We keep getting asked by biology and hospital labs for a 1.5 mL snap-cap microcentrifuge tube, the throwaway kind they mix, spin and freeze samples in. They get through trays of them a day, usually with a pipette in the other hand, so the cap has to work with one gloved thumb (under 30 N to open, under 50 N to shut), stay out of the way when open, and never get lost or swapped. I'm planning on 50 million a year. This is a cheap product, so keep it under 1.3 g.

It has to fit what labs already own. Rotor pockets are 11.0 mm bore and rack holes go up to 11.6. The tube hangs by a flange 13 mm across and 1.2 thick, is 39 to 40.6 mm from rim to tip, and tapers over the last 18 mm at about 9 degrees a side to a round tip. Racks put the holes at 13.5 by 17 mm centres. Full of watery sample, it must survive 25,000 g in a 45 degree rotor without leaking. It also gets stored at -80 °C, autoclaved open at 121 °C, and wiped with 70% ethanol or bleach. People need to read the volume from 0.1 to 1.5 mL within 5%, see the sample, and write on both the cap and the side. Some will draw a sample through the shut cap with a needle up to 0.8 mm.

We're a plastics moulder. I can give this one press, and there's nobody to put pieces together by hand.

**Design reasoning**

**What the rotor and the thumb ask**

The spin is the heavy load. With 1.5 g of sample in a tube of about 1.2 g, 25,000 g gives 0.0027 kg × 245,000 m/s², or about 660 N. In a 45 degree rotor about 465 N of that runs along the tube, and the rest pushes it against the pocket's side. The thumb sets the opposite limit: the seal must hold liquid, yet shut under 50 N and open under 30 N.

The outside is largely fixed by the pocket, so capacity, wall and seal compete for the space inside it.

**One piece or two**

A separate cap with a ring round the neck could have its own material and a softer seal. It would also need a second mould and 50 million assemblies a year, with nobody to do them. A loose cap gets lost. I mould the tube, strap and cap as one piece, with the seal made from the same plastic.

That plastic is medical polypropylene. It folds as a living hinge, stands 121 °C, and resists ethanol and bleach. Low-density polyethylene folds well but softens too much in the autoclave. Polycarbonate survives the heat, but a thin hinge in it cracks. A clear tint keeps the sample visible.

**Getting 1.5 mL under the plug**

The barrel is 10.7 mm across at the top with a 0.9 wall. Below the rim, a collar of 10.8 centres the tube in the 11.0 pocket with just under 0.2 of play on the diameter.

The wall is squeezed from both sides. With 17.3 mm of sample above the shoulder, the pressure there is at most 4.2 MPa. Hoop stress without help from the pocket is 4.2 × 4.28 / 0.9 = 20 MPa, against a yield of about 33. A 0.6 wall would reach about 27 even though the sample then stands lower (14.5 mm gives 3.5 MPa, × 4.58 / 0.6), which leaves too little margin. A 1.1 wall would take enough room to lift the 1.5 mL level by about 2 mm, into the plug.

At 0.9 the 1.5 mL level lies 35.3 above the tip and the shut plug ends at 36.6, which leaves 1.3 clear. That is also why the tube is 40 long: at 39, only 0.3 would be left.

**A seal that a thumb can shut**

A plain straight plug would hold by friction alone. An O-ring is another piece to fit. I use a hollow skirt with a 0.6 wall that flares to a round bead 9.15 across. The bead passes a land of 8.9 and drops into a groove of 9.0. It is 0.25 tight on the way in and 0.15 tight when seated. If bead and groove each stray by 0.05 the wrong way, 0.05 of squeeze remains.

The groove is only 0.05 deep. At 0.15 deep with the same seated squeeze, the bead would pass the land 0.45 tight, and the closing force would rise roughly in step, from an estimated 39 N to 39 × 0.45 / 0.25 = 70 N. A border under the cap lands on the rim just as the bead comes up against the groove's upper flank, so the cap has no play.

The cap swings about a point some 10 mm from the tube's axis, so the plug arrives tilted. The far side of the bead reaches rim level about 4.96 from the axis. A straight bore would be only 4.48 in radius there, so a lead-in 0.5 wide and 2.7 deep, with a rounded edge, opens the mouth to 5.1 and eases the bead in.

**A hinge that rolls up**

The strap leaves the flange flush with its underside, so it does not keep the flange from seating. It joins the cap at its writing face. When the cap is shut, the thin parts of the strap's two halves lie about 2.6 apart, centre to centre. A single crease cannot bridge that, so the strap has a web 0.3 thick and 2.5 long between tapered roots, which rolls into a half loop together with the thin ends of those roots. Skin strain in the web is about 0.3 / 2.6 = 12%. That is past yield, as in any living hinge, and it sets the web for good. The strap is 3.2 wide to steer the cap. After its first fold the cap should rest about 150 degrees from shut, well clear of the pipette.

**The cap's nose**

A lip reaches 2.8 beyond the flange for the thumb. Opening takes about 23 N there, 4.4 outside the plug, or 101 N·mm. A bare plate 10.6 wide and 1.1 thick would see 47 MPa. Between plug and border I thicken the nose to 1.4, which alone brings it to 29 MPa, and add two ribs from the plug to the border.

For the needle, a stepped dish on the inside leaves a membrane 2 across and 0.35 thick. The outside stays flat for writing.

**Moulding it in one shot**

At this volume it is injection moulding with a hot runner. A 32-cavity mould at 12 s makes 9,600 an hour, so 50 million takes about 5,200 hours on one press.

- **Layout.** The cap lies flat beside the tube, so plug and bore draw the same way with 0.5 degrees of draft. The flange's underside, the strap's underside and the writing face share one plane, which keeps the parting simple.
- **Gate.** It sits on a 1.6 flat at the tip. Melt rises evenly round the core and leaves no weld line down the wall, and it flows from the 1.1 floor into the thinner barrel. A gate on the cap would force the whole body's plastic through the web; this way only the cap's share crosses it.
- **Undercuts.** The groove is 1% of the bore and the bead stands 4% over the skirt. Both are round and strip off warm. The pin inside the plug draws first, so the skirt can give.
- **Marks.** Seven volume levels stand 0.08 proud with ramped edges, so they slide out of the cavity. They are 0.3 wide, because a 0.6 wide mark at 0.1 mL would be about 7% out when read to its edge. The four main levels carry numerals 2.2 high, so nobody has to count marks. Each numeral is made of separate strokes with the same ramped edges. The highest stand level with the collar, so the pocket still takes them. A frosted patch on the back, 12 high, takes a pen.

**After the press**

Nothing is bought in or joined. The order is mould, eject, flex the hinge while warm, inspect for flash and short fill, and bag. Samples go for leak, cap-force and spin tests.

**Check against the brief**

- **Pocket and rack hole:** met. The collar is 10.83 just below its 0.2 root fillet, the flange 13 by 1.2, the length 40, and the cone 8.7 degrees a side over the last 18. In an 11.0 pocket with a sharp edge the fillet touches first and holds the flange about 0.04 up.
- **Rack centres:** missed unless the tubes are turned. Shut, a tube measures 19 from lip to hinge loop against a 17 pitch. Turned about 30 degrees and centred in their holes, neighbours clear each other by about 0.3; in loose holes they can touch. To clear unturned in loose holes, the lip would have to lose all of its 2.8, which the thumb needs, so I ask the buyer whether labs will turn their tubes.
- **Mass:** met, at about 1.17 g.
- **Volume marks:** to be tested. Read to the middle of a mark, they are within 1% at nominal sizes. Read to an edge, 0.1 mL is the worst: the bore there is 23 mm² in area and the edge lies 0.15 from the middle, so the reading is 23 × 0.15 = 3.5 mm³ out, or about 3.5%. Added to the 1% above, that is up to 4.5%, so weighed water in the first mouldings must show that it stays within 5%.
- **25,000 g at 45 degrees:** to be tested. Hung by the flange alone, the wall at the groove carries 465 N / 26 mm² = 18 MPa. If the whole load ran along the axis it would be 25 MPa there and more under the flange, so such a rotor needs a pocket that carries the cone. The program is set for 28,000 g, a margin over the brief; these stresses then rise by 12%.
- **No leaks:** to be tested, with bead and groove at their limits. In a 45 degree rotor the sample climbs past the bead on the outer side, so the seal is under pressure.
- **Opening under 30 N:** missed at worst, and to be tested. I estimate 23 N, and up to 28 N as made, though the high-friction pair in the next point could reach about 31 N and miss. At 23 N the rib tops work at an estimated 32 MPa, and at 28 N they would pass the yield of 33, so the nose must be thicker.
- **Closing under 50 N:** missed at worst, and to be tested. I estimate 39 N, but a high-friction pair could reach 52 N and miss. The skirt's wall must be thinner, by as much as trials with that pair show is needed to bring both thumb forces under their limits; it will then press less hard on the bore. Just under 30 N the rib tops would still be past yield, at 32 × 30 / 23 = 42 MPa, so between plug and border the nose must be filled to the ribs' full height of 1.7. That gives 30 × 4.4 / (10.6 × 1.7² / 6) = 26 MPa, and the trials must also show that the nose does not stay bent.
- **Cap clear and captive:** captive, met. The rest angle is to be tested, since only the web's set holds it and there is no stop. In a full rack an open cap overhangs the neighbouring tubes and gets in the way there. A cap on a strap has to lie somewhere, so I also ask whether labs can leave the holes behind an open tube empty.
- **-80 °C and 121 °C:** to be tested. The material suits both, with the cap open in the autoclave, but the seal's squeeze afterwards has to be checked. The hinge must thaw before it is worked. Near boiling, a shut cap needs a clip.
- **Ethanol and bleach:** met by the material.
- **Seeing the sample:** met, with a clear wall.
- **Writing:** to be tested. The cap face and the side patch give room, but the cap face is not frosted, and an ethanol wipe may lift the ink.
- **Needle:** to be tested. The hole does not reseal.
- **One press, no hand assembly:** met if the 12 s cycle holds and a machine flexes the hinges.
- **Cheap product:** not costed. One material and one shot keep it low.

The model that follows doesn't have the thinner skirt or the thicker nose yet. Next come:

1. Ease the plug and fill the nose to 1.7, then measure thumb force and leakage, and look at the nose. This holds up release.
2. Weigh water filled to the marks of the first mouldings. This holds up release.
3. Get the buyer's two answers on racks. These hold up release too: a no cannot be designed away, and the buyer would have to choose between full racks and a strapped cap with a thumb lip.

design.py (build123d, millimetres) builds the pieces and their assembly, and ends with product, the parts list, where each made piece names the folder of its shop programs. Its other words: bodies: what moves as one, the first standing still; holds_by: the pair that keeps a setting, or hand, or load; stops: copies that meet at the end of a range; order: each copy with the way it comes from, and how far; show: about six seconds of the product at work; stands: false if it is held, hung or bolted down; tube: a soft hose that may be pinched shut; limbs: a latch, tab or flap that bends as part of its piece; yearly: how many are made in a year; spec: the ratings, loads, sizes and flows of such a product.

FILE: design.py
from math import acos, atan2, cos, hypot, radians, sin, sqrt, tan

from build123d import *


# Body: rim, collar, barrel, length and cone are those of "tube 1.5", to fill an 11.0 rotor hole
LENGTH = 40
RIM_D, RIM_T = 13, 1.2
COLLAR_D, COLLAR_H = 10.8, 3
BARREL_D, WALL = 10.7, 0.9
CONE_H, TIP_R, SHOULDER_R = 18, 2.8, 12
FLOOR_T = 1.1  # the wall thickens down the cone to this, as the spin's pressure rises
GATE_FLAT_D = 1.6  # on the tip, round the gate's mark
EDGE_R, DRAFT = 0.2, 0.5

# Mouth and seal
LEAD_IN, LEAD_IN_H = 0.5, 2.7  # a long, easy ramp for the bead
PLUG_D, PLUG_H, PLUG_WALL = 8.8, 4, 0.6
BEAD_D, BEAD_BACK = 9.15, 15  # the skirt flares at this angle to a round bead that holds and seals; 0.25 tight as it passes the bore
SQUEEZE, GROOVE_FLOOR = 0.15, 0.3  # locking groove, so much under the bead's diameter and so far past its crest

# Cap
PLATE_T = 1.1
BORDER_W, BORDER_H = 0.7, 0.6
RIB_W, RIB_PITCH = 0.6, 2.6  # two ribs from the plug to the nose
NOSE_T, NOSE_RAMP = 1.4, 3  # beside them the plate rises to this, to carry the thumb's push
NOSE_R, LIP_REACH, BORDER_REACH, TAIL_REACH, TAIL_W = 5, 9.3, 8.3, 7, 3.6
DISH_D, DISH_H, WELL_D = 4.8, 0.2, 3
MEMBRANE_D, MEMBRANE_T = 2, 0.35  # for a needle

# Strap and living hinge: the web and the ends of both tapers, under 0.4 thick for 4.2, roll into a half loop 2.6 across
HINGE_REACH, STRAP_W = 10.3, 3.2
WEB_T, WEB_L = 0.3, 2.5
OPEN, KINK_L = 150, 0.8  # once flexed, the cap rests so far from shut, on a kink in the middle of the web

# Scale and writing patch, cut into the cavity so that they stand proud; mL: the height at which the inside holds so much
LEVELS = {0.1: 8.6, 0.25: 13.5, 0.5: 18.6, 0.75: 22.9, 1.0: 27.1, 1.25: 31.2, 1.5: 35.3}
MAIN_LEVELS = (0.1, 0.5, 1.0, 1.5)
TICK_W, TICK_H, TICK_ARC, LINE_ARC = 0.3, 0.08, 28, 66
DIGIT_TURN = 13  # from the point to the middle of the digit on either side
STROKES = {  # of the numerals, kept apart so that each has its own ramped edges: degrees across, height, arc, length
    "0": [(0, 0.95, 14, 0.3), (-5.5, 0, 3, 1.4), (5.5, 0, 3, 1.4), (0, -0.95, 14, 0.3)],
    "1": [(0, 0, 3, 2.2)],
    "5": [(0, 0.95, 14, 0.3), (-5.5, 0.475, 3, 0.45), (0, 0, 14, 0.3), (5.5, -0.475, 3, 0.45), (0, -0.95, 14, 0.3)],
    ".": [(0, -0.95, 4, 0.3)],
}
PATCH_Z, PATCH_L, PATCH_H, PATCH_ARC = 28, 12, 0.02, 74

TAPER = tan(radians(DRAFT))
RIM_Z, COLLAR_Z = LENGTH - RIM_T, LENGTH - COLLAR_H
SHOULDER = (BARREL_D / 2 - (COLLAR_Z - CONE_H) * TAPER, CONE_H)
TIP_CENTRE = (0, sqrt(TIP_R**2 - (GATE_FLAT_D / 2) ** 2))
CAP_T = PLATE_T + BORDER_H
BEAD_R = PLUG_WALL / 2
BEAD_Z = PLATE_T + PLUG_H - BEAD_R
GROOVE_Z = LENGTH + CAP_T - BEAD_Z
ARM = HINGE_REACH - KINK_L / 2

# Where the cap lies in the mould, and where it rests afterwards
BEND = 180 - OPEN
BEND_R = KINK_L / radians(BEND)
BEND_AXIS = Axis((-ARM, 0, RIM_Z + BEND_R), (0, 1, 0))
CAP_FLAT = Pos(-2 * HINGE_REACH, 0, RIM_Z)
CAP_REST = Pos(BEND_AXIS.position) * Rot(0, BEND, 0) * Pos(-ARM, 0, -BEND_R)

SWING = Vector(0, 0, LENGTH + CAP_T) - CAP_REST.position
PIVOT = CAP_REST.position + SWING / 2 + Vector(SWING.Z, 0, -SWING.X) / (2 * tan(radians(OPEN / 2)))


def touch(point, r, centre):
    """Where a line from the point touches the circle, on the clockwise side."""
    dx, dy = point[0] - centre[0], point[1] - centre[1]
    angle = atan2(dy, dx) - acos(r / hypot(dx, dy))
    return (centre[0] + r * cos(angle), centre[1] + r * sin(angle))


TIP_END = touch(SHOULDER, TIP_R, TIP_CENTRE)


def bore(z):
    """The point of the drafted bore at height z."""
    return (BARREL_D / 2 - WALL + (z - COLLAR_Z) * TAPER, z)


def skin(z, proud):
    """The point at height z that stands so far proud of the outside."""
    slope = TAPER if z > CONE_H else (SHOULDER[0] - TIP_END[0]) / (CONE_H - TIP_END[1])
    return (SHOULDER[0] + (z - CONE_H) * slope + proud, z)


def relief(z, length, proud, middle, arc):
    """A low band on the wall about height z and the angle middle; the cavity slides off over its ramped edges."""
    low, high = z - length / 2, z + length / 2
    with BuildPart() as band:
        with BuildSketch(Plane.XZ.rotated((0, 0, middle - arc / 2))):
            Polygon(skin(low - EDGE_R, -EDGE_R), skin(low + proud, proud), skin(high - proud, proud), skin(high + EDGE_R, -EDGE_R), align=None)
        revolve(axis=Axis.Z, revolution_arc=arc)
    return band.part


def strap(root, thick):
    """Half of the strap, from its root out along +x: flat below, and tapered above in one arc that runs into the web."""
    with BuildPart() as half:
        with BuildSketch(Plane.YZ.offset(root - thick)):
            Trapezoid(STRAP_W, thick, 90 - DRAFT, align=(Align.CENTER, Align.MIN))
        extrude(amount=ARM - root + thick)
        with BuildSketch(Plane.XZ):
            with BuildLine():
                land = Line((HINGE_REACH, WEB_T), (HINGE_REACH - WEB_L / 2, WEB_T))
                TangentArc(land @ 1, (root, thick), tangent=land % 1)
                Polyline((root, thick), (HINGE_REACH, thick), land @ 0)
            make_face()
        extrude(amount=STRAP_W, both=True, mode=Mode.SUBTRACT)
    return half.part


def cap_outline(reach):
    """The rim's circle, drawn out to a round nose at -reach and to the strap's root."""
    r, nose_x, root = RIM_D / 2, NOSE_R - reach, (TAIL_REACH, -TAIL_W / 2)
    lean = acos((r - NOSE_R) / nose_x)
    side, cheek = (r * cos(lean), -r * sin(lean)), (nose_x + NOSE_R * cos(lean), -NOSE_R * sin(lean))
    back = touch(root, r, (0, 0))
    with BuildSketch() as outline:
        with BuildLine():
            Polyline((TAIL_REACH, 0), root, back)
            RadiusArc(back, side, r)
            Line(side, cheek)
            RadiusArc(cheek, (-reach, 0), NOSE_R)
            mirror(about=Plane.XZ)
        make_face()
    return outline.sketch


def plug():
    """The skirt: one even wall that flares to the sealing bead."""
    crest, across = Vector(BEAD_D / 2 - BEAD_R, BEAD_Z), Vector(BEAD_R, 0).rotate(Axis.Z, -BEAD_BACK)
    neck_z, mitre = BEAD_Z - (BEAD_D - PLUG_D) / 2 / tan(radians(BEAD_BACK)), BEAD_R * tan(radians(BEAD_BACK / 2))
    outer, inner, lean = PLUG_D / 2, PLUG_D / 2 - PLUG_WALL, (neck_z - PLATE_T) * TAPER
    with BuildPart() as skirt:
        with BuildSketch(Plane.XZ):
            with BuildLine():
                Polyline(crest + across, (outer, neck_z - mitre), (outer + lean, PLATE_T),
                         (inner - lean, PLATE_T), (inner, neck_z + mitre), crest - across)
                ThreePointArc(crest + across, crest + (0, BEAD_R), crest - across)
            make_face()
        revolve(axis=Axis.Z)
    return skirt.part


def cap():
    """The cap with its half of the strap, lying on its writing face."""
    border, plug_r = cap_outline(BORDER_REACH), PLUG_D / 2 - BEAD_R
    with BuildPart() as part:
        # Plate with the thumb lip
        extrude(cap_outline(LIP_REACH), PLATE_T, dir=(0, 0, 1))
        # Border and the ribs behind the lip, which land on the rim
        with BuildSketch() as pockets:
            offset(border, -EDGE_R - BORDER_W)
            with GridLocations(0, RIB_PITCH, 1, 2):
                Rectangle(BORDER_REACH, RIB_W, align=(Align.MAX, Align.CENTER), mode=Mode.SUBTRACT)
            Circle(plug_r)
        with BuildSketch(Plane.XY.offset(PLATE_T)):
            offset(border, -EDGE_R)
            add(pockets.sketch, mode=Mode.SUBTRACT)
        extrude(amount=BORDER_H, dir=(0, 0, 1))
        draft(part.faces() - part.faces().filter_by(Axis.Z), Plane.XY.offset(EDGE_R), DRAFT)
        fillet(part.edges().group_by(Axis.Z)[0], EDGE_R)
        # Floor of the pockets, rising toward the nose
        with BuildPart():
            with BuildSketch(Plane.XZ) as ramp:
                Polygon((TAIL_REACH, 0), (TAIL_REACH, PLATE_T), (0, PLATE_T), (-NOSE_RAMP, NOSE_T), (-LIP_REACH, NOSE_T), (-LIP_REACH, 0), align=None)
                fillet(ramp.vertices().filter_by_position(Axis.X, -NOSE_RAMP, 0), 2 * NOSE_RAMP)
            extrude(amount=RIM_D, both=True)
            with BuildSketch():
                offset(border, -BORDER_W)
                Circle(plug_r, mode=Mode.SUBTRACT)
            extrude(amount=CAP_T, dir=(0, 0, 1), mode=Mode.INTERSECT)
        # Plug, and fillets at the roots of all that stands on the plate
        add(plug())
        upward = part.faces().filter_by(lambda f: f.normal_at().Z > 0.9 and f.center().Z < CAP_T - EDGE_R)
        floors = upward.sort_by(lambda f: f.bounding_box().min.X)[1:]  # all but the lip
        fillet(floors.edges(), EDGE_R)
        # Stepped dish down to the piercing membrane
        with BuildSketch(Plane.XZ):
            Polygon((0, MEMBRANE_T), (MEMBRANE_D / 2, MEMBRANE_T), (WELL_D / 2, PLATE_T - DISH_H),
                    (DISH_D / 2 - DISH_H, PLATE_T - DISH_H), (DISH_D / 2, PLATE_T), (0, PLATE_T), align=None)
        revolve(axis=Axis.Z, mode=Mode.SUBTRACT)
        add(strap(TAIL_REACH, PLATE_T))
    return part.part


def make_tube(flat=False):
    """The one moulding; flat: as it leaves the mould, before its hinge is flexed."""
    floor_r, groove_r = TIP_R - FLOOR_T, (BEAD_D - SQUEEZE) / 2
    floor_end = touch(bore(CONE_H), floor_r, (0, FLOOR_T + floor_r))
    mouth, step = (bore(LENGTH)[0] + LEAD_IN, LENGTH), (COLLAR_D - BARREL_D) / 2
    flank = (groove_r - bore(GROOVE_Z)[0]) / tan(radians(BEAD_BACK))
    with BuildPart() as tube:
        # Tip, cone, barrel, collar and rim; inside, the rounded lead-in, the land, and the groove,
        # on whose upper flank the bead bears as the border lands
        with BuildSketch(Plane.XZ) as section:
            with BuildLine():
                Polyline((0, FLOOR_T), (0, 0), (GATE_FLAT_D / 2, 0))
                RadiusArc((GATE_FLAT_D / 2, 0), TIP_END, -TIP_R)
                FilletPolyline(TIP_END, SHOULDER, (BARREL_D / 2, COLLAR_Z), radius=SHOULDER_R)
                Polyline((BARREL_D / 2, COLLAR_Z), (COLLAR_D / 2, COLLAR_Z + step), (COLLAR_D / 2 + (RIM_Z - COLLAR_Z) * TAPER, RIM_Z),
                         (RIM_D / 2, RIM_Z), (RIM_D / 2 - RIM_T * TAPER, LENGTH), mouth)
                land = Line(bore(GROOVE_Z + flank), bore(LENGTH - LEAD_IN_H))
                TangentArc(land @ 1, mouth, tangent=land % 1)
                groove = Polyline(land @ 0, (groove_r, GROOVE_Z), (groove_r, GROOVE_Z - GROOVE_FLOOR), bore(GROOVE_Z - GROOVE_FLOOR - flank))
                FilletPolyline(groove @ 1, bore(CONE_H), floor_end, radius=SHOULDER_R)
                RadiusArc(floor_end, (0, FLOOR_T), floor_r)
            make_face()
            fillet(section.vertices().filter_by(lambda v: v.Y > RIM_Z - EDGE_R), EDGE_R)
        revolve(axis=Axis.Z)
        # Scale on the front: a numeral between two ticks at each main level, one line at the levels between
        aside = (LINE_ARC + TICK_ARC) / 2
        for ml, z in LEVELS.items():
            for turn, arc in ((-aside, TICK_ARC), (aside, TICK_ARC)) if ml in MAIN_LEVELS else ((0, LINE_ARC),):
                add(relief(z, TICK_W, TICK_H, turn - 90, arc))
            if ml in MAIN_LEVELS:
                for turn, sign in zip((-DIGIT_TURN, 0, DIGIT_TURN), str(ml)):
                    for across, up, arc, length in STROKES[sign]:
                        add(relief(z + up, length, TICK_H, turn + across - 90, arc))
        # Writing patch
        add(relief(PATCH_Z, PATCH_L, PATCH_H, 90, PATCH_ARC))
        # Strap, flush with the face on which the rim seats; the middle of its web; the cap
        add(Pos(0, 0, RIM_Z) * Rot(0, 0, 180) * strap(RIM_D / 2, RIM_T))
        web = tube.faces().sort_by(Axis.X)[0]
        if flat:
            extrude(web, KINK_L)
        else:
            revolve(web, BEND_AXIS, BEND)
        add((CAP_FLAT if flat else CAP_REST) * cap())
    return tube.part


if __name__ == "__main__":
    assembly = Compound(children=[
        Location() * make_tube(),  # Tube-1
    ])

LIP = (CAP_REST * Pos(-(LIP_REACH + BORDER_REACH) / 2, 0, PLATE_T)).position
WAIST = [0, -BARREL_D / 2, PATCH_Z]
UNDER_RIM = [0, -RIM_D / 2, RIM_Z]
SNAP = {"joint": "cap", "grip": "cap", "hold": "Tube-1", "by": [["cap", "Tube-1"], "cap"], "source": "worked"}

product = {
    "name": "1.5 mL snap-cap microcentrifuge tube",
    "yearly": 50_000_000,
    "pieces": {"Tube": {"folder": "tube", "material": "PP medical", "finish": "clear #c5d83c plastic"}},
    "bodies": {"tube": ["Tube-1"]},
    "limbs": [{"name": "cap", "of": "Tube-1", "box": [[-3 * HINGE_REACH, -RIM_D, COLLAR_Z], [-HINGE_REACH, RIM_D, LENGTH + RIM_D]],
               "at": PIVOT, "axis": [0, 1, 0], "range": [-BEND, OPEN], "holds_by": ["cap", "Tube-1"]}],  # shut, the bead holds it; open, only the web's spring
    "stops": [{"joint": "cap", "at": OPEN, "between": ["cap", "Tube-1"]}],  # border on rim; the open end has no stop
    "order": [{"put": ["Tube-1"]}],
    "stands": False,
    "show": [{"move": {"cap": 135}, "seconds": 1.8}, {"move": {"cap": OPEN}, "seconds": 0.7}, {"move": {"cap": OPEN}, "seconds": 1.2},
             {"move": {"cap": 135}, "seconds": 0.7}, {"move": {"cap": 0}, "seconds": 1.6}],
    "spec": {
        "mates": [["Tube-1", "tube 1.5"]],
        "wetted": ["Tube-1"], "meets": ["water", "ethanol", "bleach", "autoclave"],
        "range_c": [-90, 121],  # autoclaved open, and thawed before the cap is worked
        "rcf": 28000, "grams": 1.2,  # spun shut, in a fixed-angle rotor
        "acts": [
            {"act": "lift", "mate": "bench", "grip": "Tube-1", "at": WAIST, "by": [],
             "curve": [[0, 0], [1, 0.01], [LENGTH, 0.01]], "source": "worked"},
            {"act": "snap cap close", **SNAP, "from": 0, "to": OPEN, "at": CAP_REST.position,
             "curve": [[0, 0], [139, 0.3], [141, 13], [144, 35], [147, 39], [148.5, 26], [149.5, 16], [OPEN, 30]]},
            {"act": "tube into hole", "mate": "tube 1.5 hole", "grip": "Tube-1", "at": UNDER_RIM, "by": [],
             "curve": [[0, -0.01], [RIM_Z - 0.2, -0.01], [RIM_Z, 1]], "source": "worked"},
            {"act": "tube from hole", "mate": "tube 1.5 hole", "grip": "Tube-1", "at": UNDER_RIM, "by": [],
             "curve": [[0, 0], [0.5, 0.03], [RIM_Z, 0.01]], "source": "worked"},
            {"act": "snap cap open", **SNAP, "from": OPEN, "to": 0, "at": LIP,
             "curve": [[OPEN, 18], [149.2, 23], [147.5, 21], [146, 13], [143, 6], [140, -0.1], [0, 0]]},
        ],
    },
}
